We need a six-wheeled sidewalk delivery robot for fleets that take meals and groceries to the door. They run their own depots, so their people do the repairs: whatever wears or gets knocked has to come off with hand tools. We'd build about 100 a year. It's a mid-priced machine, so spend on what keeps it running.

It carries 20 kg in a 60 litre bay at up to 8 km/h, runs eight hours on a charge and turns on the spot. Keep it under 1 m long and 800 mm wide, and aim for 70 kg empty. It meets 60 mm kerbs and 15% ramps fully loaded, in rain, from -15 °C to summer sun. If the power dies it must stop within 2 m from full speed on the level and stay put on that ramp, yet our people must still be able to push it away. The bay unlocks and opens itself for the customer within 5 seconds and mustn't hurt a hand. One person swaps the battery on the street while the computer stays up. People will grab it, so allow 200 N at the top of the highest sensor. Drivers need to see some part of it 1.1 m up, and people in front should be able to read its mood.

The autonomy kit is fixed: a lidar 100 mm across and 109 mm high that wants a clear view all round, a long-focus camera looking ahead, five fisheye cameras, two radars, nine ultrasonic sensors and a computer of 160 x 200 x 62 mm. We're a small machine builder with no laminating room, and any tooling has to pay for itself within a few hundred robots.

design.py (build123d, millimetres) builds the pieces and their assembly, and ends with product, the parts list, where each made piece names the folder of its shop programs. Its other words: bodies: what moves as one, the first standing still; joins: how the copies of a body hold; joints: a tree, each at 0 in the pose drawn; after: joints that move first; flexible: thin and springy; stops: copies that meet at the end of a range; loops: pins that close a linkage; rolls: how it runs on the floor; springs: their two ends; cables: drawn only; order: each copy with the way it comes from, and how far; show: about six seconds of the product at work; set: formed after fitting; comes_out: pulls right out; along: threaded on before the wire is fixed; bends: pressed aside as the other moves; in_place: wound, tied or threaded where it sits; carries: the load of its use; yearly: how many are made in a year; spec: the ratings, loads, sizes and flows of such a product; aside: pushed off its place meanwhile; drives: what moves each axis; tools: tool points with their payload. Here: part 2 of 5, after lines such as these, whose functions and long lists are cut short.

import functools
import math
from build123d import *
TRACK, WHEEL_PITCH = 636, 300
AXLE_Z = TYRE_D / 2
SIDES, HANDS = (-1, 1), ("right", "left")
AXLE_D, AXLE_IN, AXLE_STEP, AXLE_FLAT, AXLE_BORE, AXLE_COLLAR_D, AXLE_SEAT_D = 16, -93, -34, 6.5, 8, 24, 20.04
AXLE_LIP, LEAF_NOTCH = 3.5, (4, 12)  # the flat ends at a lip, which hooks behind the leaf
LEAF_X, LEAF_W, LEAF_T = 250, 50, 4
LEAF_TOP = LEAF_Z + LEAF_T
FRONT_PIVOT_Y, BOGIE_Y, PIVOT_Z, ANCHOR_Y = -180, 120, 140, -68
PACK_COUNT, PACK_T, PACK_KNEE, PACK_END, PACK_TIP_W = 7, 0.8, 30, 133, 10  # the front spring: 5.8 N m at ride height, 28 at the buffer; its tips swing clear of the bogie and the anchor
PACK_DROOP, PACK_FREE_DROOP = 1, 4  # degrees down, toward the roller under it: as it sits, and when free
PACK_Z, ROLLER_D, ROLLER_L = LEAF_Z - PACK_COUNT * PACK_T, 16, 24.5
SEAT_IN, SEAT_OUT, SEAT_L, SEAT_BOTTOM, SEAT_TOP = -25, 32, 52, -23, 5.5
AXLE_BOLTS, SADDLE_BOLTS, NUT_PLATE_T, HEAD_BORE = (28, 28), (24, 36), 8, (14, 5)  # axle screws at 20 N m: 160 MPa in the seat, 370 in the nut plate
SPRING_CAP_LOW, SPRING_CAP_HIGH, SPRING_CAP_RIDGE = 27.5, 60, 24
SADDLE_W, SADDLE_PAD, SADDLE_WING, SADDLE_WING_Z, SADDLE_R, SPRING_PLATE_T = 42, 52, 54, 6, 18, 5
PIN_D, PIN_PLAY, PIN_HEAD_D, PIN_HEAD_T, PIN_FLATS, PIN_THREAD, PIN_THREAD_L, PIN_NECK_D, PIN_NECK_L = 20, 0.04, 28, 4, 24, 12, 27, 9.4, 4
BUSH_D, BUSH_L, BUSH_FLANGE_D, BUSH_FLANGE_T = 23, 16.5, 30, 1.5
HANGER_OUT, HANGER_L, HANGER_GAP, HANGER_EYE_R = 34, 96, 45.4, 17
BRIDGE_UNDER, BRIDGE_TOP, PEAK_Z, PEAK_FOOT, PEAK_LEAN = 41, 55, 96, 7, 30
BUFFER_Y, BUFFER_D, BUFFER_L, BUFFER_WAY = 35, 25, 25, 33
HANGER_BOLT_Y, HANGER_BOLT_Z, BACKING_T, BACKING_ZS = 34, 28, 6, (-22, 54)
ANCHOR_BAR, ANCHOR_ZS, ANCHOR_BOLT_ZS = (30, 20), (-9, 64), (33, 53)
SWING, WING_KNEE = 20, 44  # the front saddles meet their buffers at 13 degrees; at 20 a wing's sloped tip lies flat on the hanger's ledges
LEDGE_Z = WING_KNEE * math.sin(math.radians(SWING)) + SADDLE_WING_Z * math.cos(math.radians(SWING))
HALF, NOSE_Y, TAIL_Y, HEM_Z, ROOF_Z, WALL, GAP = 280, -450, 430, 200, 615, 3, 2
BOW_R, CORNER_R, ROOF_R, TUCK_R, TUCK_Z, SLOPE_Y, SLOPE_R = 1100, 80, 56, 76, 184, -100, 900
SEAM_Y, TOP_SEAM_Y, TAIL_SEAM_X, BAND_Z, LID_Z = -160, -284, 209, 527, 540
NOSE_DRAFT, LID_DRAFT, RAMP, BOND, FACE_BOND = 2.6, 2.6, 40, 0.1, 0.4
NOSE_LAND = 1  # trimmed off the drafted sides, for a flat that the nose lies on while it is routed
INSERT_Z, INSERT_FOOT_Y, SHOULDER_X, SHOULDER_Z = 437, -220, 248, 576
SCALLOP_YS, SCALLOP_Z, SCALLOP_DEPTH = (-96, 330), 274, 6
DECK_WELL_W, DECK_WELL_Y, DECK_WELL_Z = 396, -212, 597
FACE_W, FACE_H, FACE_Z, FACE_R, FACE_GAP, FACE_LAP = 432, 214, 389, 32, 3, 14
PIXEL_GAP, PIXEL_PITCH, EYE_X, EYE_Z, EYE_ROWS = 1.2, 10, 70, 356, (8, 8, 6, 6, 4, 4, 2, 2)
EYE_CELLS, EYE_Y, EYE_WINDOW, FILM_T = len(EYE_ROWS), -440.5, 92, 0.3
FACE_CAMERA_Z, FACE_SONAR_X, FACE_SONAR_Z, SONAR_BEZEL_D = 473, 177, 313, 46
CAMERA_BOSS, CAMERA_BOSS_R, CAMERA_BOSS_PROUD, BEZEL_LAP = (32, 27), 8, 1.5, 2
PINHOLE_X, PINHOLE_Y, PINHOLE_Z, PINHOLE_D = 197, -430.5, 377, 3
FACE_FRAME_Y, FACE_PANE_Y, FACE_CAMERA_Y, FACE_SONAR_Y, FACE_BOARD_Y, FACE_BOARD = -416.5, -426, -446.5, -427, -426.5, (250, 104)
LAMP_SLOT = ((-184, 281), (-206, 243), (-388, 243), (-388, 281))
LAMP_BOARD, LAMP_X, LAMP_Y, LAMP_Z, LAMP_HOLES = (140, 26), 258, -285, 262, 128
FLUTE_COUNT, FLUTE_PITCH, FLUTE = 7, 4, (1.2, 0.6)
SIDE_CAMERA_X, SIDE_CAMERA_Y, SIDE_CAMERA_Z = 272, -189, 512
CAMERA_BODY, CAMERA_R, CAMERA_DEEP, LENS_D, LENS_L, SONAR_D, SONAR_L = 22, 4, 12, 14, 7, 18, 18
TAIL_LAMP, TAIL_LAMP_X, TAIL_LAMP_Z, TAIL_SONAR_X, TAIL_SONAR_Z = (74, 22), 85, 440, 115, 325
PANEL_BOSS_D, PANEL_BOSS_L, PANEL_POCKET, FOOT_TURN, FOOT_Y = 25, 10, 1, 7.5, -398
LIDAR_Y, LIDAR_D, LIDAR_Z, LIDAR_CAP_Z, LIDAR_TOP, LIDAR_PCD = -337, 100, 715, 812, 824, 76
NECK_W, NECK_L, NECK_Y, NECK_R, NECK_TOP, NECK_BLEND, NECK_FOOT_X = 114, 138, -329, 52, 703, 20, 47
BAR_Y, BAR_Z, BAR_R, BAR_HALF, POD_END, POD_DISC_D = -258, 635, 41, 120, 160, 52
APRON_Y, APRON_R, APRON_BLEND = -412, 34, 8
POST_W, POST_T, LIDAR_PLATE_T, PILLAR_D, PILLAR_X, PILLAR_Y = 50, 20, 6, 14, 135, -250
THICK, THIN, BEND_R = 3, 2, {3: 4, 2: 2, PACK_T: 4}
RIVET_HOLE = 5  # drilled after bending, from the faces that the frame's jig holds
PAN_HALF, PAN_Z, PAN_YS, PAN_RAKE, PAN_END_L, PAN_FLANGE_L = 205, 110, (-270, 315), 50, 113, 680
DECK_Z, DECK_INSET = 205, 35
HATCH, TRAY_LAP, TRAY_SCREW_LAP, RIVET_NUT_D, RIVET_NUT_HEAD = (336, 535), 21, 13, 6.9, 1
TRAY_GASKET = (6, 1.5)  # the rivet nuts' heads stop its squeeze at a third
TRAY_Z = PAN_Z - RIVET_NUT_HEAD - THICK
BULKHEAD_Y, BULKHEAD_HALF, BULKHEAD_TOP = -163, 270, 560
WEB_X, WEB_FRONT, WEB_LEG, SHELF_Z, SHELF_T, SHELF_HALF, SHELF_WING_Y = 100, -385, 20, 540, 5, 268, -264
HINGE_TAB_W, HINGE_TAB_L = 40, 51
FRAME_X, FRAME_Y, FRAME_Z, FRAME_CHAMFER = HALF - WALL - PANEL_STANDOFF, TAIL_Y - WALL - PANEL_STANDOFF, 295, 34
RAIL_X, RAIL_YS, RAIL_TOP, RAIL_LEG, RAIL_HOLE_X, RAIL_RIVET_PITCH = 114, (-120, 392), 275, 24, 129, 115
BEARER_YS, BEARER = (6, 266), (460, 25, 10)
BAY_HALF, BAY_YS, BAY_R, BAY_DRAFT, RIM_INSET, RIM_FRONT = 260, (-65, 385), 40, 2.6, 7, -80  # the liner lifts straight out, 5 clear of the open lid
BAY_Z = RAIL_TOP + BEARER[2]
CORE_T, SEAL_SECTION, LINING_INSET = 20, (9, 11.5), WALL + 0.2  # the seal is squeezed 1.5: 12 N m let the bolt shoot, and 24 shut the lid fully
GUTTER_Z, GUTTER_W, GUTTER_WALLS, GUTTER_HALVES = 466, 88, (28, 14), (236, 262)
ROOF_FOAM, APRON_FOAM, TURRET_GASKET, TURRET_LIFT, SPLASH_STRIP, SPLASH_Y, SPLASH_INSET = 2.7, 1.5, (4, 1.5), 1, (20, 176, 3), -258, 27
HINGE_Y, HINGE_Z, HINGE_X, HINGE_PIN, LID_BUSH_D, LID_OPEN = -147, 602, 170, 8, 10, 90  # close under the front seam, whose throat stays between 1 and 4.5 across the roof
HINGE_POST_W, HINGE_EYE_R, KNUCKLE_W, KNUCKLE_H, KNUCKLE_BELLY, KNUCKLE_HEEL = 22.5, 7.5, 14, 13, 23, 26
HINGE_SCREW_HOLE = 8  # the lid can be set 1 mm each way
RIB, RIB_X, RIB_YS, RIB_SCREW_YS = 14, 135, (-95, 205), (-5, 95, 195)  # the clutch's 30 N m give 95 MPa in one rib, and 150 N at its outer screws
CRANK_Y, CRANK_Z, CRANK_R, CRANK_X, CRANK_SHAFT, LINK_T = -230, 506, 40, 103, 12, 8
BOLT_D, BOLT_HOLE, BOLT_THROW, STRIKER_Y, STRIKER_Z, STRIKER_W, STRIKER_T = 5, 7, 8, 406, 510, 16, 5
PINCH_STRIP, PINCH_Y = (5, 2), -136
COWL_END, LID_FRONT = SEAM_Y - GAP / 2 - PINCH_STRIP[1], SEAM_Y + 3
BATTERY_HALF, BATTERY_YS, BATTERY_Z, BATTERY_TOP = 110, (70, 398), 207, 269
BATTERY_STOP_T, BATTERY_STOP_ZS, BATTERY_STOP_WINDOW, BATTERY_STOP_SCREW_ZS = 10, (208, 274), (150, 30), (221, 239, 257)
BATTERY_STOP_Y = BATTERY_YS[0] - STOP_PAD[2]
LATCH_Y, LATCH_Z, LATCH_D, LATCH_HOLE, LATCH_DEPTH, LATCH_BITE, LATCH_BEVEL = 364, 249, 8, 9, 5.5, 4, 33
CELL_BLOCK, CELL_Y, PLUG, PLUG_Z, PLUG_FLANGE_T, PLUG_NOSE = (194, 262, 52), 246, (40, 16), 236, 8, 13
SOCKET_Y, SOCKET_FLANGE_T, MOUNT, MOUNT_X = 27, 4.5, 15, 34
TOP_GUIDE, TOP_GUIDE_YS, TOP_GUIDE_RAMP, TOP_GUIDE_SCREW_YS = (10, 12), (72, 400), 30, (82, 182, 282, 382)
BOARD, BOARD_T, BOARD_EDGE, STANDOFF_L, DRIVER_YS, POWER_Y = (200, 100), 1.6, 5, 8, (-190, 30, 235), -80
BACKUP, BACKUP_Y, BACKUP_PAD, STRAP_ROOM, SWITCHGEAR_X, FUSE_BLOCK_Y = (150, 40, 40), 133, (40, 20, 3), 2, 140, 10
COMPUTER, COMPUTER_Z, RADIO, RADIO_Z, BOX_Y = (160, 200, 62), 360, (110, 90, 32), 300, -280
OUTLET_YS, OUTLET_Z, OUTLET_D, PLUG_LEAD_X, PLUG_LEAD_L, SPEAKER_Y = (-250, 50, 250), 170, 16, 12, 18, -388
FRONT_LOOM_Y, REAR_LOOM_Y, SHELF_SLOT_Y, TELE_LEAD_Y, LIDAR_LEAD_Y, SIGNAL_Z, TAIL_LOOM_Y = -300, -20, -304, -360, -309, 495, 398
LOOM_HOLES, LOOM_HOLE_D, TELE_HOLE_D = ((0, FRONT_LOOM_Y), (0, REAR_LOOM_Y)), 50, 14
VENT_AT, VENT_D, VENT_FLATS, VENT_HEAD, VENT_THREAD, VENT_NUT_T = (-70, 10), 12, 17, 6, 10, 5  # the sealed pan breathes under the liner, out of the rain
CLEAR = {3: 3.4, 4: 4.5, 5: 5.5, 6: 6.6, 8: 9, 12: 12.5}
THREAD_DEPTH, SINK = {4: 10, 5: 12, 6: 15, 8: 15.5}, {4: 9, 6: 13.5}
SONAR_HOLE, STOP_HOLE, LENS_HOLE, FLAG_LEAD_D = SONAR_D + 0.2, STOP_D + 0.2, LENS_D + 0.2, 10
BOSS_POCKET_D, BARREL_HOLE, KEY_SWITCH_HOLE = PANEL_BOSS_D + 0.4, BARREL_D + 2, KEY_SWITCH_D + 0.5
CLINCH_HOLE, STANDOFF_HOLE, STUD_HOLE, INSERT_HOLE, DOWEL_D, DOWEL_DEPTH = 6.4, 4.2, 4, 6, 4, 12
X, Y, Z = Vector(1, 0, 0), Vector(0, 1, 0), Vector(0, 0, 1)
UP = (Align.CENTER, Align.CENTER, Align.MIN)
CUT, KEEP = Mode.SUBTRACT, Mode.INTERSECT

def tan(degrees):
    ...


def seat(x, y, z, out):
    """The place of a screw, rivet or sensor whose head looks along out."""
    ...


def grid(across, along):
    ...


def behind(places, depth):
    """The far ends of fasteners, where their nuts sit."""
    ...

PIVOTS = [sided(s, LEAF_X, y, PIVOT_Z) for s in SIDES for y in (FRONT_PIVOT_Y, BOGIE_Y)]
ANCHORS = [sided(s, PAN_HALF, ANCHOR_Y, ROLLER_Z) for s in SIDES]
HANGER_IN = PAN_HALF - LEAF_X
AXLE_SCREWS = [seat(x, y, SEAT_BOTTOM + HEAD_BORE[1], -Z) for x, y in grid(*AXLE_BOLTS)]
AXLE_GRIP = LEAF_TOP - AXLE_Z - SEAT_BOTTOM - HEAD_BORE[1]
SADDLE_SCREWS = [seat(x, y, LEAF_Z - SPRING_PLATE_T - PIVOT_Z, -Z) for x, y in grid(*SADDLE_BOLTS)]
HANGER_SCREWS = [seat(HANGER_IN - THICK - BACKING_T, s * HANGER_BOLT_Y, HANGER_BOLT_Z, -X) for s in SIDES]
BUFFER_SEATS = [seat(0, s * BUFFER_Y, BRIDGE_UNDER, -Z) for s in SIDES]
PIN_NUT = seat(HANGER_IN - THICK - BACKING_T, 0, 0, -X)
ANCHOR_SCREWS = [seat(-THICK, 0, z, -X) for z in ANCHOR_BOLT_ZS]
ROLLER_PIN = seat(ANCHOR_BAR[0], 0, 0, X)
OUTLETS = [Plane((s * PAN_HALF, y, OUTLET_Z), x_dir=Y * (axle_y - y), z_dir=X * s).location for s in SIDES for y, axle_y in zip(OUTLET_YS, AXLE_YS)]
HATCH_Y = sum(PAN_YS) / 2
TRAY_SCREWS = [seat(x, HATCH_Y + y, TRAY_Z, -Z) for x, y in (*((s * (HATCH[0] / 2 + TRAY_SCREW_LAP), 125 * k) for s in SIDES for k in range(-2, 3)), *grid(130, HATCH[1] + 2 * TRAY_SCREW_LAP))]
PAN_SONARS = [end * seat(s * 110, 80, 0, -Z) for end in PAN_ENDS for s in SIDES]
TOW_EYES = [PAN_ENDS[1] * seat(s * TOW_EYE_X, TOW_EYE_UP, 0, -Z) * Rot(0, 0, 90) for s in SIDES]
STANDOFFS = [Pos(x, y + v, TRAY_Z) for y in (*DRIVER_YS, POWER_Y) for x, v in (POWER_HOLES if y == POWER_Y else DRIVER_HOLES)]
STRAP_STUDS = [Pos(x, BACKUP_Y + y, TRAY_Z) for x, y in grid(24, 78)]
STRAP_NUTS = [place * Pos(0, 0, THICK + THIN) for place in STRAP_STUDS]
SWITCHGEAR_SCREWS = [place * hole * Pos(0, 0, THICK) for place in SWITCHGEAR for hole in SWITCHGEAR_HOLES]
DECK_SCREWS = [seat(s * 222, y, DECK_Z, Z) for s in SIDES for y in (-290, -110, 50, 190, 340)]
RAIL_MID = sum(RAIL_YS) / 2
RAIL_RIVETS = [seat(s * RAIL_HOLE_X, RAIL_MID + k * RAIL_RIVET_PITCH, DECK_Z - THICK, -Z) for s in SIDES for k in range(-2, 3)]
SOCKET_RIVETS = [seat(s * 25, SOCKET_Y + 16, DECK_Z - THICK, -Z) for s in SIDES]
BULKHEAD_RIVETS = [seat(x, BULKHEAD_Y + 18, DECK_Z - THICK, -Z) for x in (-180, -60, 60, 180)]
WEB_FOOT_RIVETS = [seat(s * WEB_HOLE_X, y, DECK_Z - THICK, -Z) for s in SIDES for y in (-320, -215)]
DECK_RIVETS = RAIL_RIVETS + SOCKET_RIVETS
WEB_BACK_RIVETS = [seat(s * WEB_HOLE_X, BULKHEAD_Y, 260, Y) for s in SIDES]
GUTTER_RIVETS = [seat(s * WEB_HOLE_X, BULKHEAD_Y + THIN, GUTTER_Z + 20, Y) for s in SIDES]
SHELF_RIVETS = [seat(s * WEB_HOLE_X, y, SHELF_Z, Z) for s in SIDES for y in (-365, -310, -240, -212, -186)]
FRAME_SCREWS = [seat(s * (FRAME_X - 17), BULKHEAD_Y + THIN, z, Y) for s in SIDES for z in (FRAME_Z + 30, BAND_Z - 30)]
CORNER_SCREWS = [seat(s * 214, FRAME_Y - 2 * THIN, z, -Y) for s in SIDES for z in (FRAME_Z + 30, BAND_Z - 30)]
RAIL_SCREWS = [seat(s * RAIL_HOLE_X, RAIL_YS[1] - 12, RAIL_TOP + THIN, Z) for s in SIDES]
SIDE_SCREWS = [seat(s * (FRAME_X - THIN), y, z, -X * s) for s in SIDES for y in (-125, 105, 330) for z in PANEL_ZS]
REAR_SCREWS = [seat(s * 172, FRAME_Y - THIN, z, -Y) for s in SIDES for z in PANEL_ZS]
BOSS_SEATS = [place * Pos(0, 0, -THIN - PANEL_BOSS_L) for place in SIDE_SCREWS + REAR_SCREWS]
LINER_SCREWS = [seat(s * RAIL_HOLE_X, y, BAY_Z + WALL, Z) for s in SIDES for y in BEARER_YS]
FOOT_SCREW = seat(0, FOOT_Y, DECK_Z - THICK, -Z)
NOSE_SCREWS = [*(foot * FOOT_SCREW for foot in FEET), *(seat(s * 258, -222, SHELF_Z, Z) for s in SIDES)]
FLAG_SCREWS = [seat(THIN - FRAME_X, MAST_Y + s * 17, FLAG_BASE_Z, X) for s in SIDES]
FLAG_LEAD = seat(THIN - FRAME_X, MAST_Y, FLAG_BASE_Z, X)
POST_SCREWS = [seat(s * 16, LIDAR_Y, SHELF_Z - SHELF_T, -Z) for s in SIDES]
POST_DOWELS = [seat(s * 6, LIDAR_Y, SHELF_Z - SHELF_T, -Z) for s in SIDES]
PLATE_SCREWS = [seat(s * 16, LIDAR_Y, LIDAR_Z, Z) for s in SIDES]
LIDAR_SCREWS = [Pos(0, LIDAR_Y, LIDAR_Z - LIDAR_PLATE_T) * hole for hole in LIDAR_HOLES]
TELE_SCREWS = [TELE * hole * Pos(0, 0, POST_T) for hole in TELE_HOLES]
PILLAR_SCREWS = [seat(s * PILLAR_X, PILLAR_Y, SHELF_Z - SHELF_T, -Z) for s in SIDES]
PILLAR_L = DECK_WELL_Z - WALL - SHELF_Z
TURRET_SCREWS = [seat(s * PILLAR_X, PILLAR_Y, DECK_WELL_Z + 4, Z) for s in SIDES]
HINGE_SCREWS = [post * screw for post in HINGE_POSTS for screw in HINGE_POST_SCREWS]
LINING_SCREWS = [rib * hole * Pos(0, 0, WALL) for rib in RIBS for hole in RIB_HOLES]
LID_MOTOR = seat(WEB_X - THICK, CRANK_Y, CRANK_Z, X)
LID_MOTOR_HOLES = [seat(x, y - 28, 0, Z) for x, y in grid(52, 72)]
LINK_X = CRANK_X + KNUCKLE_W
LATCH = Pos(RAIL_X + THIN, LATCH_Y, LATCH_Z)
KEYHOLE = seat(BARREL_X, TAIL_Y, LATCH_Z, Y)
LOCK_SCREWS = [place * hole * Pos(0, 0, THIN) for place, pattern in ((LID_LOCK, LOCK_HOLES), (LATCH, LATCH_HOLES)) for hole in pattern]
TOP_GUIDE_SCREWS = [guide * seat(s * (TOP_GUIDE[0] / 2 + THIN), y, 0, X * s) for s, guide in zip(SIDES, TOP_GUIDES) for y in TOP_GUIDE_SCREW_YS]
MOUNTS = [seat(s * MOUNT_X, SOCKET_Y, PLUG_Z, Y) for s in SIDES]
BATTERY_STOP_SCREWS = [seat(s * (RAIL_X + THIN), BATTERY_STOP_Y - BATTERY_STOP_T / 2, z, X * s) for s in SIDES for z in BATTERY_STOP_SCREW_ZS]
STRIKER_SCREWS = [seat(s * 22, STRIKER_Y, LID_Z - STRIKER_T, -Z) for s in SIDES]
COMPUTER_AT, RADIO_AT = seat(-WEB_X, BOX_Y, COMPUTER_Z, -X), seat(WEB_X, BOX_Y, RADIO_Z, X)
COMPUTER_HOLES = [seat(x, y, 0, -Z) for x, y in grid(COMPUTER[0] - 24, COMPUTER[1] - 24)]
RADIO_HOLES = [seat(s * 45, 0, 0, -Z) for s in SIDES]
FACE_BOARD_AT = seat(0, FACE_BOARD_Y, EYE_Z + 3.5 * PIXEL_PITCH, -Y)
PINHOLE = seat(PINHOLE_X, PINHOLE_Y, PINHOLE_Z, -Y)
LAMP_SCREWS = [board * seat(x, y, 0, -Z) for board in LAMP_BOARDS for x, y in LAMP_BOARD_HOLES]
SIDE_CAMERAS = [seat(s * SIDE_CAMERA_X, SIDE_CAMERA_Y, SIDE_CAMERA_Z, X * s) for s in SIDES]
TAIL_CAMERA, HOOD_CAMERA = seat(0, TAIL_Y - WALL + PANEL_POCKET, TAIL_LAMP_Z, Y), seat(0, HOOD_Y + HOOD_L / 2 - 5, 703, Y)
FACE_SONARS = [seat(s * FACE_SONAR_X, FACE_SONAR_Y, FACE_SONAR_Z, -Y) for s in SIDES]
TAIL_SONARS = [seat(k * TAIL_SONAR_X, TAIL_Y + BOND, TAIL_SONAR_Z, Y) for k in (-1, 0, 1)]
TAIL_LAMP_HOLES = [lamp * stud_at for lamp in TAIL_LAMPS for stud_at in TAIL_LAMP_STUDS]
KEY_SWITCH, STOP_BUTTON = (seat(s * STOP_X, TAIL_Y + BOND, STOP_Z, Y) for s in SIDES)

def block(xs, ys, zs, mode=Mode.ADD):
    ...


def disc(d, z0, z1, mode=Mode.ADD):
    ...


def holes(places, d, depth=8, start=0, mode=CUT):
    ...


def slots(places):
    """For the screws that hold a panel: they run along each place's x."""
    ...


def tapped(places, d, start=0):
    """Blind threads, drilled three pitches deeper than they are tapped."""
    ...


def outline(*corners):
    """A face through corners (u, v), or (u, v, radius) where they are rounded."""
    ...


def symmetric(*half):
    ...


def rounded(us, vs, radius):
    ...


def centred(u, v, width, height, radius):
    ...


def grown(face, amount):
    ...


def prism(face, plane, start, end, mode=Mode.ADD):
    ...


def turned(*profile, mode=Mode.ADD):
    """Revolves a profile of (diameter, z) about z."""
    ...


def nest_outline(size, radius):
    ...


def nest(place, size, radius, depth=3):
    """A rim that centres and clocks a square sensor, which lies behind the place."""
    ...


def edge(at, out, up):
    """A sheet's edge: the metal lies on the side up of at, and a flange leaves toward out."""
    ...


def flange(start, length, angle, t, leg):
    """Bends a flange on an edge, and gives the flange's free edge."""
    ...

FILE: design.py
# Suspension


def seat_outline():
    return rounded((SEAT_IN, SEAT_OUT), (-SEAT_L / 2, SEAT_L / 2), 5)


def make_axle_seat():
    with BuildPart() as part:
        prism(seat_outline(), Plane.XY, SEAT_BOTTOM, SEAT_TOP)
        with BuildSketch(Plane.YZ):
            with Locations((0, AXLE_D / 2)):
                SlotCenterToCenter(AXLE_D, AXLE_D, rotation=90)
        extrude(amount=SEAT_L, both=True, mode=CUT)
        holes(AXLE_SCREWS, CLEAR[8], 30)
        holes(AXLE_SCREWS, *HEAD_BORE, -HEAD_BORE[1])
    return part.part


def spring_cap_outline():
    foot = LEAF_TOP - AXLE_Z
    return outline((SEAT_IN, foot), (SEAT_OUT, foot), (SEAT_OUT, SPRING_CAP_HIGH, 3), (SPRING_CAP_RIDGE, SPRING_CAP_HIGH, 12), (SEAT_IN, SPRING_CAP_LOW, 8))


def make_spring_cap():
    with BuildPart() as cap:
        prism(spring_cap_outline(), Plane.XZ, -SEAT_L / 2, SEAT_L / 2)
        tapped(AXLE_SCREWS, 8, AXLE_GRIP)
    return cap.part


def leaf(ys, *axle_ys):
    with BuildPart() as part:
        with BuildSketch():
            add(rounded((-LEAF_W / 2, LEAF_W / 2), ys, 6))
            with Locations(*grid(*SADDLE_BOLTS)):
                Circle(CLEAR[6] / 2, mode=CUT)
            with Locations(*((0, y) for y in axle_ys)):
                with Locations(*grid(*AXLE_BOLTS)):
                    Circle(CLEAR[8] / 2, mode=CUT)
                with GridLocations(LEAF_W, 0, 2, 1):
                    RectangleRounded(2 * LEAF_NOTCH[0], LEAF_NOTCH[1], 1, mode=CUT)
        extrude(amount=LEAF_T)
    return part.part


def make_nut_plate():
    """The rear wheel's clamp: low, so that it passes under the shell's hem."""
    with BuildPart() as plate:
        prism(seat_outline(), Plane.XY, 0, NUT_PLATE_T)
        with Locations(*grid(*AXLE_BOLTS)):
            Hole(8 / 2)
    return plate.part


def make_front_arm():
    wheel = -WHEEL_PITCH - FRONT_PIVOT_Y
    return leaf((wheel - 30, SADDLE_PAD / 2), wheel)


def make_front_leaf_spring():
    leg = PACK_END - PACK_KNEE
    with BuildPart() as spring:
        prism(symmetric((LEAF_W / 2, -SADDLE_PAD / 2 - 2, 6), (LEAF_W / 2, PACK_KNEE)), Plane.XY, 0, PACK_T)
        with Locations(*grid(*SADDLE_BOLTS)):
            Hole(CLEAR[6] / 2)
        blade = flange(edge((0, PACK_KNEE, 0), Y, Z), LEAF_W, -PACK_DROOP, PACK_T, 0)
        prism(symmetric((LEAF_W / 2, 0), (LEAF_W / 2, 10), (PACK_TIP_W / 2, leg, 3)), blade, 0, PACK_T)
    return spring.part


def make_bogie_leaf_spring():
    middle, rear = -BOGIE_Y, WHEEL_PITCH - BOGIE_Y
    return leaf((middle - 30, rear + 30), middle, rear)


def saddle_outline():
    pad, tip = LEAF_TOP - PIVOT_Z, SADDLE_WING_Z - (SADDLE_WING - WING_KNEE) * tan(SWING)
    with BuildSketch() as sketch:
        add(symmetric((SADDLE_PAD / 2, pad, 3), (SADDLE_PAD / 2 + 4, pad + 14, 12), (SADDLE_WING, tip - 6, 2), (SADDLE_WING, tip, 2), (WING_KNEE, SADDLE_WING_Z)))
        Circle(SADDLE_R)
        fillet([v for v in sketch.vertices() if abs(v.Y - SADDLE_WING_Z) < 0.01 and abs(v.X) < SADDLE_R], 9)
    return sketch.sketch


def make_saddle():
    with BuildPart() as saddle:
        prism(saddle_outline(), Plane.YZ, -SADDLE_W / 2, SADDLE_W / 2)
        Cylinder(BUSH_D / 2, SADDLE_W, rotation=(0, 90, 0), mode=CUT)
        chamfer([e for e in saddle.edges().filter_by(GeomType.CIRCLE) if e.is_closed], 0.4)
        tapped(SADDLE_SCREWS, 6, SPRING_PLATE_T + LEAF_T)
    return saddle.part


def make_saddle_plate():
    with BuildPart() as plate:
        prism(centred(0, 0, LEAF_W, SADDLE_PAD + 4, 6), Plane.XY, 0, SPRING_PLATE_T)
        with Locations(*grid(*SADDLE_BOLTS)):
            Hole(CLEAR[6] / 2)
    return plate.part


def hanger_outline():
    return symmetric((0, -HANGER_EYE_R - 3, HANGER_EYE_R), (HANGER_L / 2, 8, 10), (HANGER_L / 2, BRIDGE_TOP - 3, 4), (0, PEAK_Z, 16))


def make_hanger():
    span = (-HANGER_L, HANGER_L)
    with BuildPart() as hanger:
        prism(hanger_outline(), Plane.YZ, HANGER_IN, HANGER_OUT)
        Cylinder(PIN_D / 2, 2 * HANGER_L, rotation=(0, 90, 0), mode=CUT)
        chamfer([e for e in hanger.edges().filter_by(GeomType.CIRCLE) if e.is_closed], 0.4)
        block((-HANGER_GAP / 2, HANGER_GAP / 2), span, (-PEAK_Z, LEDGE_Z), CUT)
        block((-BUFFER_WAY / 2, BUFFER_WAY / 2), span, (LEDGE_Z, BRIDGE_UNDER), CUT)
        prism(outline((HANGER_IN, BRIDGE_TOP), (PEAK_FOOT, BRIDGE_TOP), (PEAK_FOOT + (PEAK_Z - BRIDGE_TOP) * tan(PEAK_LEAN), PEAK_Z), (HANGER_IN, PEAK_Z)), Plane.XZ, *span, CUT)
        tapped(HANGER_SCREWS, 8, THICK + BACKING_T)
        holes(BUFFER_SEATS, 6, 20)
    return hanger.part


PIN_L = HANGER_OUT - HANGER_IN
PIN_PROFILE = ((PIN_THREAD - 2.4, -PIN_L - PIN_THREAD_L), (PIN_THREAD, 1.2 - PIN_L - PIN_THREAD_L), (PIN_THREAD, -PIN_L), (PIN_D - 1.2, -PIN_L), (PIN_D - PIN_PLAY, 1.5 - PIN_L),
               (PIN_D - PIN_PLAY, 0), (PIN_HEAD_D, 0), (PIN_HEAD_D, PIN_HEAD_T))


def make_pivot_pin():
    with BuildPart() as pin:
        turned((0, -PIN_L - PIN_THREAD_L), *PIN_PROFILE, (0, PIN_HEAD_T))
        turned((PIN_NECK_D, -PIN_L), (PIN_D, -PIN_L), (PIN_D, -PIN_L - PIN_NECK_L), (PIN_NECK_D, -PIN_L - PIN_NECK_L), mode=CUT)
        Box(PIN_FLATS, 2 * PIN_HEAD_D, 4 * PIN_L, mode=KEEP)
    return pin.part


def make_hanger_backing_plate():
    with BuildPart() as plate:
        prism(rounded((-HANGER_L / 2, HANGER_L / 2), BACKING_ZS, 8), Plane.YZ, HANGER_IN - THICK - BACKING_T, HANGER_IN - THICK)
        holes(HANGER_SCREWS, CLEAR[8])
        holes([PIN_NUT], CLEAR[12])
    return plate.part


def make_spring_anchor():
    with BuildPart() as anchor:
        block((0, ANCHOR_BAR[0]), (-ANCHOR_BAR[1] / 2, ANCHOR_BAR[1] / 2), ANCHOR_ZS)
        tapped(ANCHOR_SCREWS, 8, THICK)
        tapped([ROLLER_PIN], 6)
    return anchor.part


ROLLER_BORE, ROLLER_EDGE = HINGE_PIN + 0.2, 0.5


def make_spring_roller():
    with BuildPart() as roller:
        disc(ROLLER_D, 0, ROLLER_L)
        chamfer(roller.edges().sort_by(Axis.Z)[-1], ROLLER_EDGE)
        disc(ROLLER_BORE, 0, ROLLER_L, CUT)
    return roller.part


def make_bush(bore, d, length, flange_d, flange_t):
    with BuildPart() as bush:
        turned((bore + 0.05, flange_t), (flange_d, flange_t), (flange_d, 0), (d, 0), (d, flange_t - length + 0.8), (d - 0.8, flange_t - length), (bore + 0.05, flange_t - length))
    return bush.part


def make_buffer(length):
    with BuildPart() as buffer:
        disc(BUFFER_D, 0, length)
        disc(6, -10, 0)
    return buffer.part


# Frame


def hatch_outline(margin):
    return centred(0, HATCH_Y, HATCH[0] + 2 * margin, HATCH[1] + 2 * margin, min(12 + margin, 20))


def make_pan():
    bend, mid, length = THICK + BEND_R[THICK], sum(PAN_YS) / 2, PAN_YS[1] - PAN_YS[0]
    flat, rise = PAN_HALF - bend, DECK_Z - THICK - PAN_Z - 2 * bend
    with BuildPart() as pan:
        block((-flat, flat), PAN_YS, (PAN_Z, PAN_Z + THICK))
        for s, y in zip(SIDES, PAN_YS):
            wall = flange(edge((s * flat, mid, PAN_Z), X * s, Z), length - 2 * THICK, 90, THICK, 0)
            prism(symmetric((length / 2 - THICK, 0), (length / 2 - THICK, 2), (length / 2 + 11, 2), (length / 2 + 11 + (rise - 6) / tan(PAN_RAKE), rise - 4), (PAN_FLANGE_L / 2, rise - 4), (PAN_FLANGE_L / 2, rise)), wall, 0, THICK)
            flange(Plane(wall.location * Pos(0, rise)), PAN_FLANGE_L, -90, THICK, 25)
            end = flange(edge((0, y, PAN_Z), Y * s, Z), 2 * (flat - THICK), PAN_RAKE, THICK, 0)
            prism(symmetric((flat - THICK, 0), (flat - THICK, 8), (flat + 3.5, 14), (flat + 3.5, PAN_END_L)), end, 0, THICK)
        holes([p * screw for p in PIVOTS for screw in HANGER_SCREWS] + [a * screw for a in ANCHORS for screw in ANCHOR_SCREWS], CLEAR[8], THICK + BACKING_T)
        holes([p * PIN_NUT for p in PIVOTS], CLEAR[12], THICK + BACKING_T)
        holes(OUTLETS, OUTLET_D + 0.2)  # M16 x 1.5
        holes(PAN_SONARS, SONAR_HOLE)
        holes(TOW_EYES, CLEAR[8])
        holes(DECK_SCREWS, CLINCH_HOLE)
        holes(TRAY_SCREWS, RIVET_NUT_D + 0.2)
        prism(hatch_outline(0), Plane.XY, PAN_Z, PAN_Z + THICK, CUT)
    return pan.part


def make_service_tray():
    """It drops out of the pan's floor with the boards, fuses, contactor, brake resistors and backup battery."""
    with BuildPart() as tray:
        prism(hatch_outline(TRAY_LAP), Plane.XY, TRAY_Z, TRAY_Z + THICK)
        holes(TRAY_SCREWS, CLEAR[5])
        holes(STANDOFFS, STANDOFF_HOLE, THICK, -THICK)
        holes(STRAP_STUDS, STUD_HOLE, THICK, -THICK)
        holes(SWITCHGEAR_SCREWS, CLEAR[4])
    return tray.part


def make_tray_gasket():
    with BuildPart() as gasket:
        prism(hatch_outline(1 + TRAY_GASKET[0]), Plane.XY, 0, TRAY_GASKET[1])
        prism(hatch_outline(1), Plane.XY, 0, TRAY_GASKET[1], CUT)
    return gasket.part


def make_seam_sealant():
    """The bead round one raked end of the pan, from the line where its bend begins."""
    inside, top, lip = PAN_HALF - THICK, DECK_Z - THICK - PAN_Z, (PAN_FLANGE_L - PAN_YS[1] + PAN_YS[0]) / 2
    knee, bend = BEND_R[THICK] * tan(PAN_RAKE / 2), THICK + BEND_R[THICK]
    brow = knee + (top - THICK) / tan(PAN_RAKE)
    with BuildPart() as bead:
        prism(outline((-6, THICK), (knee, THICK, BEND_R[THICK]), (brow, top), (lip - 3, top), (lip - 3, top - 24), (-6, THICK + 8)), Plane.YZ, inside - 10, inside)
        prism(outline((brow - 7 / tan(PAN_RAKE), top - 7), (brow, top), (brow - 9, top)), Plane.YZ, 0, inside)
        prism(rounded((-inside, inside), (THICK, 2 * top), BEND_R[THICK]), Plane.XZ, -2 * brow, brow, KEEP)
        block((inside, inside + bend), (lip, lip + 5), (top - bend, top))
        mirror(about=Plane.YZ)
    return bead.part


def make_deck():
    with BuildPart() as deck:
        with BuildSketch(Plane.XY.offset(DECK_Z - THICK)):
            add(plan(DECK_INSET, NOSE_DRAFT))
            add(plan(DECK_INSET + 1, 0), mode=KEEP)
            with Locations(*LOOM_HOLES):
                Circle((LOOM_HOLE_D + 0.3) / 2, mode=CUT)  # M50 x 1.5
            with Locations(VENT_AT):
                Circle((VENT_D + 0.2) / 2, mode=CUT)  # M12 x 1.5
            with Locations((0, SPEAKER_Y)), PolarLocations(9, 6):
                Circle(2.5, mode=CUT)
        extrude(amount=THICK)
        holes(DECK_SCREWS, CLEAR[5])
        slots(NOSE_SCREWS[:2])
        holes(DECK_RIVETS + WEB_FOOT_RIVETS + BULKHEAD_RIVETS, RIVET_HOLE)
    return deck.part


def make_bulkhead():
    """Two tabs, bent forward from its top, carry the shelf's wings under the hinge posts."""
    bend = THICK + BEND_R[THICK]
    foot, knee = DECK_Z + bend, SHELF_Z - SHELF_T - bend
    with BuildPart() as bulkhead:
        with BuildSketch(Plane.XZ.offset(-BULKHEAD_Y)):
            add(symmetric((210, foot), (210, foot + 14), (250, foot + 14, 5), (BULKHEAD_HALF, 262, 10), (BULKHEAD_HALF, SHELF_Z, 10), (250, BULKHEAD_TOP, 10)))
            add(centred(LINK_X + 5, BULKHEAD_TOP, 16, 132, 4), mode=CUT)
            with Locations(*((s * HINGE_X, knee) for s in SIDES)):
                Rectangle(HINGE_TAB_W + 2 * THICK, BULKHEAD_TOP - knee, align=(Align.CENTER, Align.MIN), mode=CUT)
                with GridLocations(HINGE_TAB_W + THICK, 0, 2, 1):
                    SlotCenterToCenter(THICK, THICK, rotation=90, mode=CUT)
            for x, width in ((-170, 110), (0, 110), (170, 110)):
                add(centred(x, 355, width, 220, 20), mode=CUT)
        extrude(amount=THICK)
        flange(edge((0, BULKHEAD_Y - THICK, foot), -Z, Y), 420, 90, THICK, 25)
        for s in SIDES:
            flange(edge((s * HINGE_X, BULKHEAD_Y, knee), Z, -Y), HINGE_TAB_W, 90, THICK, HINGE_TAB_L)
        holes(BULKHEAD_RIVETS + WEB_BACK_RIVETS + GUTTER_RIVETS, RIVET_HOLE)
        holes(FRAME_SCREWS, CLINCH_HOLE)
        holes(HINGE_SCREWS, HINGE_SCREW_HOLE)
    return bulkhead.part


def make_gutter():
    """It floors the hinge's bay from the lid's front seam to under the liner's rim, and spills beyond the deck's edges."""
    bend = THIN + BEND_R[THIN]
    ys = (BULKHEAD_Y + bend, BULKHEAD_Y + GUTTER_W - bend)
    with BuildPart() as gutter:
        block((-GUTTER_HALVES[1], GUTTER_HALVES[1]), ys, (GUTTER_Z, GUTTER_Z + THIN))
        for s, y, half, height in zip(SIDES, ys, GUTTER_HALVES, GUTTER_WALLS):
            flange(edge((0, y, GUTTER_Z), Y * s, Z), 2 * half, 90, THIN, height - bend)
        holes(GUTTER_RIVETS, RIVET_HOLE)
    return gutter.part


def web(side):
    """One cheek of the tower that carries the turret."""
    bend = THICK + BEND_R[THICK]
    back, low, high = BULKHEAD_Y - THICK - bend, DECK_Z + bend, SHELF_Z - SHELF_T - bend
    with BuildPart() as part:
        block((side * WEB_X, side * (WEB_X - THICK)), (WEB_FRONT, back), (low, high))
        for z, out in ((low, -Z), (high, Z)):
            flange(edge((side * WEB_X, (WEB_FRONT + back - THICK) / 2, z), out, -X * side), back - THICK - WEB_FRONT, 90, THICK, WEB_LEG)
        flange(edge((side * WEB_X, back, (low + high) / 2), Y, -X * side), high - low - 12, 90, THICK, WEB_LEG)
        holes(WEB_FOOT_RIVETS + WEB_BACK_RIVETS + GUTTER_RIVETS + SHELF_RIVETS, RIVET_HOLE)
    return part.part


def make_right_web():
    with BuildPart() as part:
        add(web(-1))
        prism(centred(BOX_Y, COMPUTER_Z, 100, 140, 20), Plane.YZ, -WEB_X, THICK - WEB_X, CUT)
        prism(centred(BOX_Y - 20, SIGNAL_Z, 130, 44, 12), Plane.YZ, -WEB_X, THICK - WEB_X, CUT)
        holes([COMPUTER_AT * hole for hole in COMPUTER_HOLES], CLEAR[4], THICK, -THICK)
    return part.part


def make_left_web():
    with BuildPart() as part:
        add(web(1))
        prism(centred(-320, 430, 80, 120, 20), Plane.YZ, WEB_X - THICK, WEB_X, CUT)
        holes([RADIO_AT * hole for hole in RADIO_HOLES] + [LID_MOTOR * hole for hole in LID_MOTOR_HOLES], CLEAR[4], THICK, -THICK)
        holes([LID_MOTOR], 20.2, THICK, -THICK)
    return part.part


def make_turret_shelf():
    with BuildPart() as shelf:
        with BuildSketch(Plane.XY.offset(SHELF_Z - SHELF_T)):
            add(symmetric((WEB_X, WEB_FRONT, 8), (WEB_X, -310, 20), (160, SHELF_WING_Y, 20), (SHELF_HALF, SHELF_WING_Y, 20), (SHELF_HALF, BULKHEAD_Y - THICK - 4, 4)))
            add(centred(0, SHELF_SLOT_Y, 60, 26, 10), mode=CUT)
            add(centred(LINK_X + 5, BULKHEAD_Y, 16, 116, 4), mode=CUT)
            with Locations((0, TELE_LEAD_Y)):
                Circle(TELE_HOLE_D / 2, mode=CUT)
            with Locations((CRANK_X + KNUCKLE_W / 2, CRANK_Y)):
                Circle(4, mode=CUT)  # for the key of the crank's set screw
        extrude(amount=SHELF_T)
        holes(HINGE_SCREWS, HINGE_SCREW_HOLE, SHELF_T, THICK)
        holes(SHELF_RIVETS, RIVET_HOLE)
        holes(PILLAR_SCREWS + NOSE_SCREWS[2:], CLEAR[5])
        holes(POST_SCREWS, CLEAR[6])
        holes(POST_DOWELS, DOWEL_D + 0.2)
    return shelf.part


def side_frame(side):
    bend, mid, height = THIN + BEND_R[THIN], (FRAME_Z + BAND_Z) / 2, BAND_Z - FRAME_Z
    knee = bend * tan(22.5)
    front, back = BULKHEAD_Y + bend, FRAME_Y - THIN - FRAME_CHAMFER - knee
    with BuildPart() as part:
        block((side * FRAME_X, side * (FRAME_X - THIN)), (front, back), (FRAME_Z, BAND_Z))
        for y in (65, 255):
            prism(centred(y, mid, 160, height - 80, 25), Plane.YZ, -HALF, HALF, CUT)
        flange(edge((side * FRAME_X, front, mid), -Y, -X * side), height, 90, THIN, 24)
        corner = flange(edge((side * FRAME_X, back, mid), Y, -X * side), height, 45, THIN, FRAME_CHAMFER * math.sqrt(2) - 2 * knee)
        flange(corner, height, 45, THIN, 27)
        holes(FRAME_SCREWS + CORNER_SCREWS, CLEAR[5])
        slots(SIDE_SCREWS)
        holes(FLAG_SCREWS, CLEAR[5])
        holes([FLAG_LEAD], FLAG_LEAD_D)
    return part.part


def make_right_frame():
    return side_frame(-1)


def make_left_frame():
    return side_frame(1)


def make_rear_frame():
    foot, half = RAIL_TOP + THIN + BEND_R[THIN], FRAME_X - FRAME_CHAMFER - 4
    with BuildPart() as frame:
        with BuildSketch(Plane.XZ.offset(-FRAME_Y)):
            add(symmetric((145, foot), (145, FRAME_Z, 5), (half, FRAME_Z, 5), (half, BAND_Z, 5)))
            add(rounded((-142, 142), (308, 470), 12), mode=CUT)
            add(centred(0, BAND_Z, 13, 40, 3), mode=CUT)
        extrude(amount=THIN)
        flange(edge((0, FRAME_Y, foot), -Z, -Y), 290, 90, THIN, 43)
        holes(CORNER_SCREWS, CLINCH_HOLE)
        holes(RAIL_SCREWS, CLEAR[5])
        slots(REAR_SCREWS)
        holes(LOCK_SCREWS[:2], CLEAR[4])
    return frame.part

def rail(side):
    bend = THIN + BEND_R[THIN]
    with BuildPart() as part:
        block((side * RAIL_X, side * (RAIL_X + THIN)), RAIL_YS, (DECK_Z + bend, RAIL_TOP - bend))
        for z, out in ((DECK_Z + bend, -Z), (RAIL_TOP - bend, Z)):
            flange(edge((side * RAIL_X, RAIL_MID, z), out, X * side), RAIL_YS[1] - RAIL_YS[0], 90, THIN, RAIL_LEG)
        prism(centred(-40, (DECK_Z + RAIL_TOP) / 2, 90, 36, 12), Plane.YZ, -HALF, HALF, CUT)
        holes(RAIL_RIVETS, RIVET_HOLE)
        holes(LINER_SCREWS + RAIL_SCREWS, CLINCH_HOLE, 20)
        holes(LOCK_SCREWS[2:] + TOP_GUIDE_SCREWS, CLEAR[4])
        holes(BATTERY_STOP_SCREWS, CLEAR[5])
        holes([LATCH * seat(0, 0, 0, X)], LATCH_HOLE)
    return part.part


def make_right_rail():
    return rail(-1)


def make_left_rail():
    return rail(1)


def make_bay_bearer():
    with BuildPart() as bearer:
        Box(*BEARER, align=UP)
        with GridLocations(2 * RAIL_HOLE_X, 0, 2, 1):
            Hole(CLEAR[5] / 2)
    return bearer.part


TOP_GUIDE_HOLES = [seat(TOP_GUIDE[0] / 2, y, 0, X) for y in TOP_GUIDE_SCREW_YS]


def make_top_guide():
    """It runs in the battery's rebate right to the hatch, so that the drawn pack can't tip."""
    (front, back), half = TOP_GUIDE_YS, TOP_GUIDE[1] / 2
    with BuildPart() as guide:
        prism(outline((front, half), (front, -half), *((back + s * half / tan(TOP_GUIDE_RAMP), s * half) for s in SIDES)), Plane.YZ, -TOP_GUIDE[0] / 2, TOP_GUIDE[0] / 2)
        holes(TOP_GUIDE_HOLES, 4, TOP_GUIDE[0])
    return guide.part


def make_socket_bracket():
    foot, half = DECK_Z + THIN + BEND_R[THIN], MOUNT_X + 10
    with BuildPart() as bracket:
        with BuildSketch(Plane.XZ.offset(-SOCKET_Y)):
            add(symmetric((half, foot), (half, PLUG_Z + 22, 6)))
            add(centred(0, PLUG_Z, PLUG[0] + 4, PLUG[1] + 8, 6), mode=CUT)
        extrude(amount=THIN)
        flange(edge((0, SOCKET_Y - THIN, foot), -Z, Y), 2 * half, 90, THIN, 25)
        holes(SOCKET_RIVETS, RIVET_HOLE)
        holes(MOUNTS, CLEAR[4])
    return bracket.part


def make_battery_stop():
    """It spans the rails round the socket, and takes the pack's push on two rubber pads."""
    with BuildPart() as plate:
        with BuildSketch(Plane.XZ.offset(-BATTERY_STOP_Y)):
            add(symmetric(*((RAIL_X, z) for z in BATTERY_STOP_ZS)))
            add(centred(0, PLUG_Z, *BATTERY_STOP_WINDOW, 8), mode=CUT)
        extrude(amount=BATTERY_STOP_T)
        tapped(BATTERY_STOP_SCREWS, 5, THIN)
    return plate.part


def make_backup_strap():
    bend, top = THIN + BEND_R[THIN], TRAY_Z + THICK + BACKUP[2] + STRAP_ROOM
    half = BACKUP[1] / 2 + STRAP_ROOM / 2 - BEND_R[THIN]
    with BuildPart() as strap:
        block((-20, 20), (BACKUP_Y - half, BACKUP_Y + half), (top, top + THIN))
        for s in SIDES:
            leg = flange(edge((0, BACKUP_Y + s * half, top), Y * s, Z), 40, -90, THIN, top + THIN - TRAY_Z - THICK - 2 * bend)
            flange(leg, 40, 90, THIN, 25)
        holes(STRAP_NUTS, CLEAR[4])
    return strap.part


PANEL_BOSS_PROFILE = ((13, PANEL_BOSS_L), (14, PANEL_BOSS_L - 0.5), (14, 4), (PANEL_BOSS_D, 2))


def make_panel_boss():
    with BuildPart() as boss:
        turned((5, PANEL_BOSS_L), *PANEL_BOSS_PROFILE, (PANEL_BOSS_D, 0), (5, 0))
    return boss.part


def make_cowl_pillar():
    with BuildPart() as pillar:
        disc(PILLAR_D, 0, PILLAR_L)
        chamfer(pillar.edges().filter_by(GeomType.CIRCLE), 0.5)
        tapped([seat(0, 0, 0, -Z), seat(0, 0, PILLAR_L, Z)], 5)
    return pillar.part


def make_turret_post():
    with BuildPart() as post:
        block((-POST_W / 2, POST_W / 2), (LIDAR_Y - POST_T / 2, LIDAR_Y + POST_T / 2), (SHELF_Z, LIDAR_Z - LIDAR_PLATE_T))
        tapped(POST_SCREWS, 6, SHELF_T)
        tapped(PLATE_SCREWS, 6, LIDAR_PLATE_T)
        holes(POST_DOWELS, DOWEL_D, DOWEL_DEPTH, SHELF_T)
        with Locations(*behind(POST_DOWELS, SHELF_T + DOWEL_DEPTH)):
            Cone(DOWEL_D / 2, 0.2, 1.1, align=UP, mode=CUT)
        holes(TELE_SCREWS, CLEAR[4], POST_T)
    return post.part


def make_lidar_plate():
    with BuildPart() as plate:
        with BuildSketch(Plane((0, LIDAR_Y, LIDAR_Z))):
            Circle(LIDAR_D / 2 - 2)
            with Locations((0, LIDAR_LEAD_Y - LIDAR_Y)):
                Circle(8, mode=CUT)
        extrude(amount=-LIDAR_PLATE_T)
        holes(LIDAR_SCREWS, CLEAR[4])
        with Locations(*PLATE_SCREWS):
            CounterSinkHole(CLEAR[6] / 2, SINK[6] / 2, counter_sink_angle=90)
    return plate.part


# Shell


def plan(inset, taper):
    """The shell from above. With taper its sides close in ahead of the seam."""
    side = [(HALF - inset + (y - SEAM_Y) * tan(taper), y) for y in (NOSE_Y - 100, TAIL_Y - inset)]
    with BuildSketch() as sketch:
        with Locations((0, NOSE_Y + BOW_R)):
            Circle(BOW_R - inset)
        add(symmetric(*side), mode=KEEP)
        fillet(sketch.vertices(), CORNER_R - inset)
    return sketch.sketch


@functools.cache
def skin(inset=0, taper=0, lean=0):
    """The whole body as one solid, inset from its outside. With lean it serves for the roof, whose walls lean in."""
    with BuildPart() as body:
        prism(plan(inset, taper), Plane.XY, TUCK_Z + inset, ROOF_Z + 20)
        if lean:
            draft(body.faces().filter_by(Plane.XY, reverse=True), Plane.XY.offset(LID_Z), lean)
        with BuildSketch(Plane.YZ):
            with Locations((SLOPE_Y, ROOF_Z - SLOPE_R)):
                Circle(SLOPE_R - inset)
                Rectangle(SLOPE_R, SLOPE_R - inset, align=Align.MIN)
        extrude(amount=2 * HALF, both=True, mode=KEEP)
        fillet([e for e in body.edges() if min(v.Z for v in e.vertices()) > BAND_Z - 20 and abs(e.center().Y - SLOPE_Y) > 1], ROOF_R - inset)
        if not lean:
            fillet(body.faces().sort_by(Axis.Z)[0].edges(), TUCK_R - inset)
    return body.part


def layer(outer, inner, taper=0, lean=0):
    """Keeps what lies between two depths under the shell's outside."""
    add(skin(outer, taper, lean), mode=KEEP)
    add(skin(inner, taper, lean), mode=CUT)


def dent(floor, us, vs, inset):
    """Presses in a flat floor with ramps round it."""
    spread = [(-inset, inset * tan(RAMP / 2)), (30 - inset, inset * tan(RAMP / 2) + 30 / tan(RAMP))]
    loft([floor.offset(h) * rounded((us[0] - g, us[1] + g), (vs[0] - g, vs[1] + g), 16 + g) for h, g in spread], ruled=True, mode=CUT)


def nose_notch(blend=(20,)):
    """From the side: what the nose leaves to the side inserts and the cowl."""
    return outline((SLOPE_Y, INSERT_Z), (INSERT_FOOT_Y, INSERT_Z, 16), (TOP_SEAM_Y, SHOULDER_Z, *blend), (TOP_SEAM_Y, ROOF_Z + 20), (SLOPE_Y, ROOF_Z + 20))


def top_seam():
    return symmetric((SHOULDER_X + 3.5, TOP_SEAM_Y, 3.5), (SHOULDER_X + 3.5, SLOPE_Y))


def lamp_slot():
    return outline(*((y, z, 10) for y, z in LAMP_SLOT))


def face_outline(margin):
    return centred(0, FACE_Z, FACE_W + 2 * margin, FACE_H + 2 * margin, FACE_R + margin)


def apron_outline(margin):
    return symmetric((BAR_HALF + margin, APRON_Y - margin, APRON_R + margin), (BAR_HALF + margin, SEAM_Y))


def make_nose():
    with BuildPart() as nose:
        block((NOSE_LAND - HALF, HALF - NOSE_LAND), (NOSE_Y - 9, SEAM_Y - GAP / 2), (HEM_Z, ROOF_Z + 9))
        layer(0, WALL, NOSE_DRAFT)
        prism(top_seam(), Plane.XY, LID_Z, ROOF_Z, CUT)
        prism(face_outline(FACE_GAP), Plane.XZ, 380, 9 - NOSE_Y, CUT)
        prism(apron_outline(1), Plane.XY, LID_Z, ROOF_Z, CUT)
        for s in SIDES:
            for opening in (nose_notch(), lamp_slot()):
                prism(opening, Plane.YZ, s * (SHOULDER_X - 1), s * (HALF + 9), CUT)
    return nose.part


def flank(side, inset):
    """The body with the shallow scallop over the bogie's wheels."""
    with BuildPart() as body:
        add(skin(inset))
        dent(Plane((side * (HALF - SCALLOP_DEPTH), 0, 0), x_dir=Y * side, z_dir=X * side), sorted(side * y for y in SCALLOP_YS), (PAN_Z, SCALLOP_Z), inset)
    return body.part


def side_panel(side):
    with BuildPart() as panel:
        block((side * (TAIL_SEAM_X + GAP / 2), side * (HALF + 9)), (SEAM_Y + GAP / 2, TAIL_Y + 9), (HEM_Z, BAND_Z))
        add(flank(side, 0), mode=KEEP)
        add(flank(side, WALL), mode=CUT)
        holes(BOSS_SEATS, BOSS_POCKET_D, WALL, -WALL)
        holes(FLAG_SCREWS, CLEAR[5], 20)
        holes([FLAG_LEAD], FLAG_LEAD_D, 20)
    return panel.part


def make_right_panel():
    return side_panel(-1)


def make_left_panel():
    return side_panel(1)


def battery_hatch(margin):
    return rounded((-BATTERY_HALF - margin, BATTERY_HALF + margin), (PAN_Z, BATTERY_TOP + 3 + margin), 3 + margin)


def tail_lamp_outline(side):
    return centred(side * TAIL_LAMP_X, TAIL_LAMP_Z, *TAIL_LAMP, 8)


def make_tail_panel():
    with BuildPart() as panel:
        block((GAP / 2 - TAIL_SEAM_X, TAIL_SEAM_X - GAP / 2), (TAIL_Y - CORNER_R, TAIL_Y + 9), (HEM_Z, BAND_Z))
        layer(0, WALL)
        prism(battery_hatch(GAP), Plane.XZ, -TAIL_Y, 0, CUT)
        for s in SIDES:
            prism(tail_lamp_outline(s), Plane.XZ, -TAIL_Y, 0, CUT)
        holes(TAIL_SONARS, SONAR_HOLE)
        holes([STOP_BUTTON], STOP_HOLE)
        holes([KEY_SWITCH], KEY_SWITCH_HOLE)
        holes(TAIL_LAMP_HOLES, CLEAR[4])
        holes([KEYHOLE], BARREL_HOLE)
        holes([TAIL_CAMERA], LENS_HOLE, WALL, -WALL)
        prism(nest_outline(CAMERA_BODY, CAMERA_R), Plane(TAIL_CAMERA), -WALL, 0, CUT)
        holes(BOSS_SEATS, BOSS_POCKET_D, WALL, -WALL)
    return panel.part


def shoulder(inset):
    """The roof with the flat well that the turret's crossbar stands in."""
    with BuildPart() as body:
        add(skin(inset, NOSE_DRAFT, LID_DRAFT))
        dent(Plane.XY.offset(DECK_WELL_Z), (-DECK_WELL_W / 2, DECK_WELL_W / 2), (APRON_Y, DECK_WELL_Y), inset)
    return body.part


def make_cowl():
    with BuildPart() as cowl:
        prism(grown(nose_notch(blend=()), -GAP), Plane.YZ, -HALF - 9, HALF + 9)
        block((-HALF - 9, HALF + 9), (NOSE_Y, COWL_END), (LID_Z, ROOF_Z + 9), KEEP)
        add(shoulder(0), mode=KEEP)
        add(shoulder(WALL), mode=CUT)
        holes(TURRET_SCREWS, CLEAR[5])
    return cowl.part


def make_lid():
    with BuildPart() as lid:
        block((-HALF - 9, HALF + 9), (LID_FRONT, TAIL_Y + 9), (LID_Z, ROOF_Z + 9))
        layer(0, WALL, 0, LID_DRAFT)
    return lid.part


def bay_outline(margin):
    return rounded((-BAY_HALF - margin, BAY_HALF + margin), (BAY_YS[0] - margin, BAY_YS[1] + margin), BAY_R + margin)


def rim_outline(inset):
    return symmetric((HALF - inset, RIM_FRONT, 8), (HALF - inset, TAIL_Y - inset, CORNER_R - inset))


def tub(margin):
    """The bay and a slab of the air over its rim, grown by margin into the liner's wall."""
    floor, rim = BAY_Z + WALL - margin, BAND_Z + WALL - margin
    with BuildPart() as room:
        extrude(Plane.XY.offset(rim) * bay_outline(margin - margin * tan(BAY_DRAFT)), amount=floor - rim, taper=BAY_DRAFT)
        fillet(room.faces().sort_by(Axis.Z)[0].edges(), 5 + margin)
        mouth = room.faces().sort_by(Axis.Z)[-1].outer_wire()
        block((-2 * HALF, 2 * HALF), (NOSE_Y, 2 * TAIL_Y), (rim, ROOF_Z))
        fillet([e for e in room.edges() if mouth.distance_to(e.center()) < 0.01], 6 - margin)
    return room.part


def make_cargo_liner():
    with BuildPart() as liner:
        prism(rim_outline(RIM_INSET), Plane.XY, RAIL_TOP, LID_Z)
        add(tub(WALL), mode=KEEP)
        add(tub(0), mode=CUT)
        prism(striker_slot(), Plane.XY, BAND_Z, LID_Z, CUT)
        holes(LINER_SCREWS, CLEAR[5])
    return liner.part


def striker_slot():
    return centred(0, STRIKER_Y + 2.5, 13, 23, 3.5)


def dome(margin):
    """The room in the lid and a slab of the air under its rim, grown by margin into the lining's wall."""
    rim, top, lean = LID_Z + margin, ROOF_Z - 2 * WALL - CORE_T + margin, 15
    with BuildPart() as room:
        extrude(Plane.XY.offset(rim) * bay_outline(margin * tan(45 - lean / 2)), amount=top - rim, taper=lean)
        fillet(room.faces().sort_by(Axis.Z)[-1].edges(), 16 + margin)
        block((-2 * HALF, 2 * HALF), (NOSE_Y, 2 * TAIL_Y), (BAND_Z - 20, rim))
    return room.part


def make_lid_lining():
    with BuildPart() as lining:
        prism(rim_outline(LINING_INSET), Plane.XY, BAND_Z, ROOF_Z)
        add(dome(WALL), mode=KEEP)
        add(dome(0), mode=CUT)
        holes(STRIKER_SCREWS + LINING_SCREWS, CLEAR[6])  # wide, so that it can grow more than the ribs
    return lining.part


def make_lid_core():
    with BuildPart() as core:
        prism(rounded((-210, 210), (-20, 345), 30), Plane.XY, 0, CORE_T)
        for s in SIDES:
            prism(centred(s * RIB_X, 0, RIB + 2, 2 * RIB_YS[1] + 4, 2), Plane.XY, 0, CORE_T, CUT)
    return core.part


def make_lid_seal():
    with BuildPart() as seal:
        prism(bay_outline(3 + SEAL_SECTION[0]), Plane.XY, 0, SEAL_SECTION[1])
        prism(bay_outline(3), Plane.XY, 0, SEAL_SECTION[1], CUT)
        chamfer(seal.edges().group_by(Axis.Z)[-1], 3)
    return seal.part


def make_light_band():
    with BuildPart() as band:
        prism(plan(0, 0), Plane.XY, BAND_Z + BOND, LID_Z - GAP - 1)
        prism(plan(RIM_INSET - 1, 0), Plane.XY, BAND_Z, LID_Z, CUT)
        block((-HALF - 9, HALF + 9), (SEAM_Y + GAP / 2, TAIL_Y + 9), (BAND_Z, LID_Z), KEEP)
    return band.part


def make_pinch_strip():
    """It lies on the light band under the lid's edge, and begins behind the dip of the lid's front corners."""
    (width, height), foot = PINCH_STRIP, LID_Z - GAP - 1
    with BuildPart() as strip:
        prism(plan(0.5, 0), Plane.XY, foot, foot + height)
        prism(plan(0.5 + width, 0), Plane.XY, foot, LID_Z, CUT)
        block((-HALF, HALF), (PINCH_Y, TAIL_Y), (foot, LID_Z), KEEP)
    return strip.part


def make_corner_pinch_strip():
    """It covers the cowl's whole edge, from corner to corner over the roof, so that whatever enters the lid's front seam presses it."""
    with BuildPart() as strip:
        block((-HALF - 9, HALF + 9), (COWL_END, COWL_END + PINCH_STRIP[1]), (LID_Z, ROOF_Z + 9))
        layer(0, WALL, NOSE_DRAFT, LID_DRAFT)
    return strip.part


def make_roof_seal():
    """Foam tape on the nose's edge and behind the apron, squeezed by a quarter to a third."""
    notch, reach = nose_notch(blend=()), (-HALF - 9, HALF + 9)
    with BuildPart() as seal:
        prism(notch, Plane.YZ, *reach)
        prism(apron_outline(1), Plane.XY, LID_Z, ROOF_Z)
        prism(grown(notch, -ROOF_FOAM), Plane.YZ, *reach, CUT)
        prism(apron_outline(1 - APRON_FOAM), Plane.XY, LID_Z, ROOF_Z, CUT)
        for s in SIDES:
            block((s * NECK_FOOT_X, s * BAR_HALF), (TOP_SEAM_Y + 1, TOP_SEAM_Y + 1 + APRON_FOAM), (LID_Z, ROOF_Z))
        block(reach, (NOSE_Y, INSERT_FOOT_Y), (LID_Z, ROOF_Z), KEEP)
        layer(0.6, WALL + 1, NOSE_DRAFT)
    return seal.part


def make_nose_foot():
    with BuildPart() as foot:
        prism(outline((FOOT_Y + 9, DECK_Z), (FOOT_Y + 9, DECK_Z + 16, 4), (NOSE_Y + 22, DECK_Z + 22, 10), (NOSE_Y + 10, 256), (NOSE_Y, 256), (NOSE_Y, DECK_Z)), Plane.YZ, -18, 18)
        add(skin(WALL, NOSE_DRAFT), mode=KEEP)
        holes([FOOT_SCREW], INSERT_HOLE, 11, THICK)
    return foot.part


def camera_panel(side):
    xs = (side * 240, side * (HALF + 9))
    with BuildPart() as lap:
        prism(grown(nose_notch(), 10), Plane.YZ, *xs)
        block(xs, (NOSE_Y, BULKHEAD_Y - 5), (HEM_Z, SHELF_Z - SHELF_T), KEEP)
        layer(WALL, 2 * WALL, NOSE_DRAFT)
    with BuildPart() as insert:
        prism(grown(nose_notch(), -0.5), Plane.YZ, *xs)
        block(xs, (NOSE_Y, SEAM_Y - GAP / 2), (HEM_Z, LID_Z - 1), KEEP)
        layer(0, WALL + 1, NOSE_DRAFT)
        add(lap.part)
        block((side * SIDE_CAMERA_X, side * 275), (SIDE_CAMERA_Y - 13, SIDE_CAMERA_Y + 13), (SIDE_CAMERA_Z - 13, SIDE_CAMERA_Z + 13))
        nest(SIDE_CAMERAS[side > 0], CAMERA_BODY, CAMERA_R)
        block((side * 250, side * 275), (-231, -213), (SHELF_Z - SHELF_T - 15, SHELF_Z - SHELF_T))
        holes(SIDE_CAMERAS, LENS_D + 0.4, 12, -12)
        holes(NOSE_SCREWS[2:], INSERT_HOLE, 11, SHELF_T)
    return insert.part


def make_right_camera_panel():
    return camera_panel(-1)


def make_left_camera_panel():
    return camera_panel(1)


def lamp_lens(side):
    xs = (side * 225, side * (HALF + 9))
    with BuildPart() as lap:
        prism(grown(lamp_slot(), 7), Plane.YZ, *xs)
        prism(grown(lamp_slot(), -3), Plane.YZ, *xs, CUT)
        block(xs, (LAMP_SLOT[-1][0] - 1, LAMP_SLOT[0][0] - 7), (HEM_Z, FACE_Z), KEEP)
        layer(WALL, 2 * WALL, NOSE_DRAFT)
    with BuildPart() as flutes:
        for z in (LAMP_Z + (k - (FLUTE_COUNT - 1) / 2) * FLUTE_PITCH for k in range(FLUTE_COUNT)):
            block(xs, (NOSE_Y, SEAM_Y), (z - FLUTE[0] / 2, z + FLUTE[0] / 2))
        add(skin(FLUTE[1], NOSE_DRAFT), mode=CUT)
    screws = [screw for screw in LAMP_SCREWS if screw.position.X * side > 0]
    with BuildPart() as posts:
        holes(screws, 7.5, 20, BOARD_T, Mode.ADD)
        add(skin(WALL, NOSE_DRAFT), mode=KEEP)
    with BuildPart() as lens:
        prism(grown(lamp_slot(), -0.4), Plane.YZ, *xs)
        layer(0, WALL + 1, NOSE_DRAFT)
        add(flutes.part, mode=CUT)
        add(lap.part)
        add(posts.part)
        holes(screws, 2.4, 9, BOARD_T)
    return lens.part


def make_right_lamp_lens():
    return lamp_lens(-1)


def make_left_lamp_lens():
    return lamp_lens(1)


# Face


def eye_window(side):
    return centred(side * EYE_X, FACE_BOARD_AT.position.Z, EYE_WINDOW, EYE_WINDOW, 4)


def camera_boss(margin):
    return centred(0, FACE_CAMERA_Z, *(size + 2 * margin for size in CAMERA_BOSS), CAMERA_BOSS_R + margin)


def make_face_window():
    """One smoked pane, through which only lit pixels show."""
    with BuildPart() as window:
        prism(face_outline(0), Plane.XZ, -FACE_PANE_Y, 460)
        layer(0, WALL, NOSE_DRAFT)
        prism(camera_boss(0), Plane.XZ, -FACE_PANE_Y, 460, CUT)
        holes(FACE_SONARS, SONAR_BEZEL_D, 40, -30)
        holes([PINHOLE], PINHOLE_D, WALL, -WALL)  # blind
    return window.part
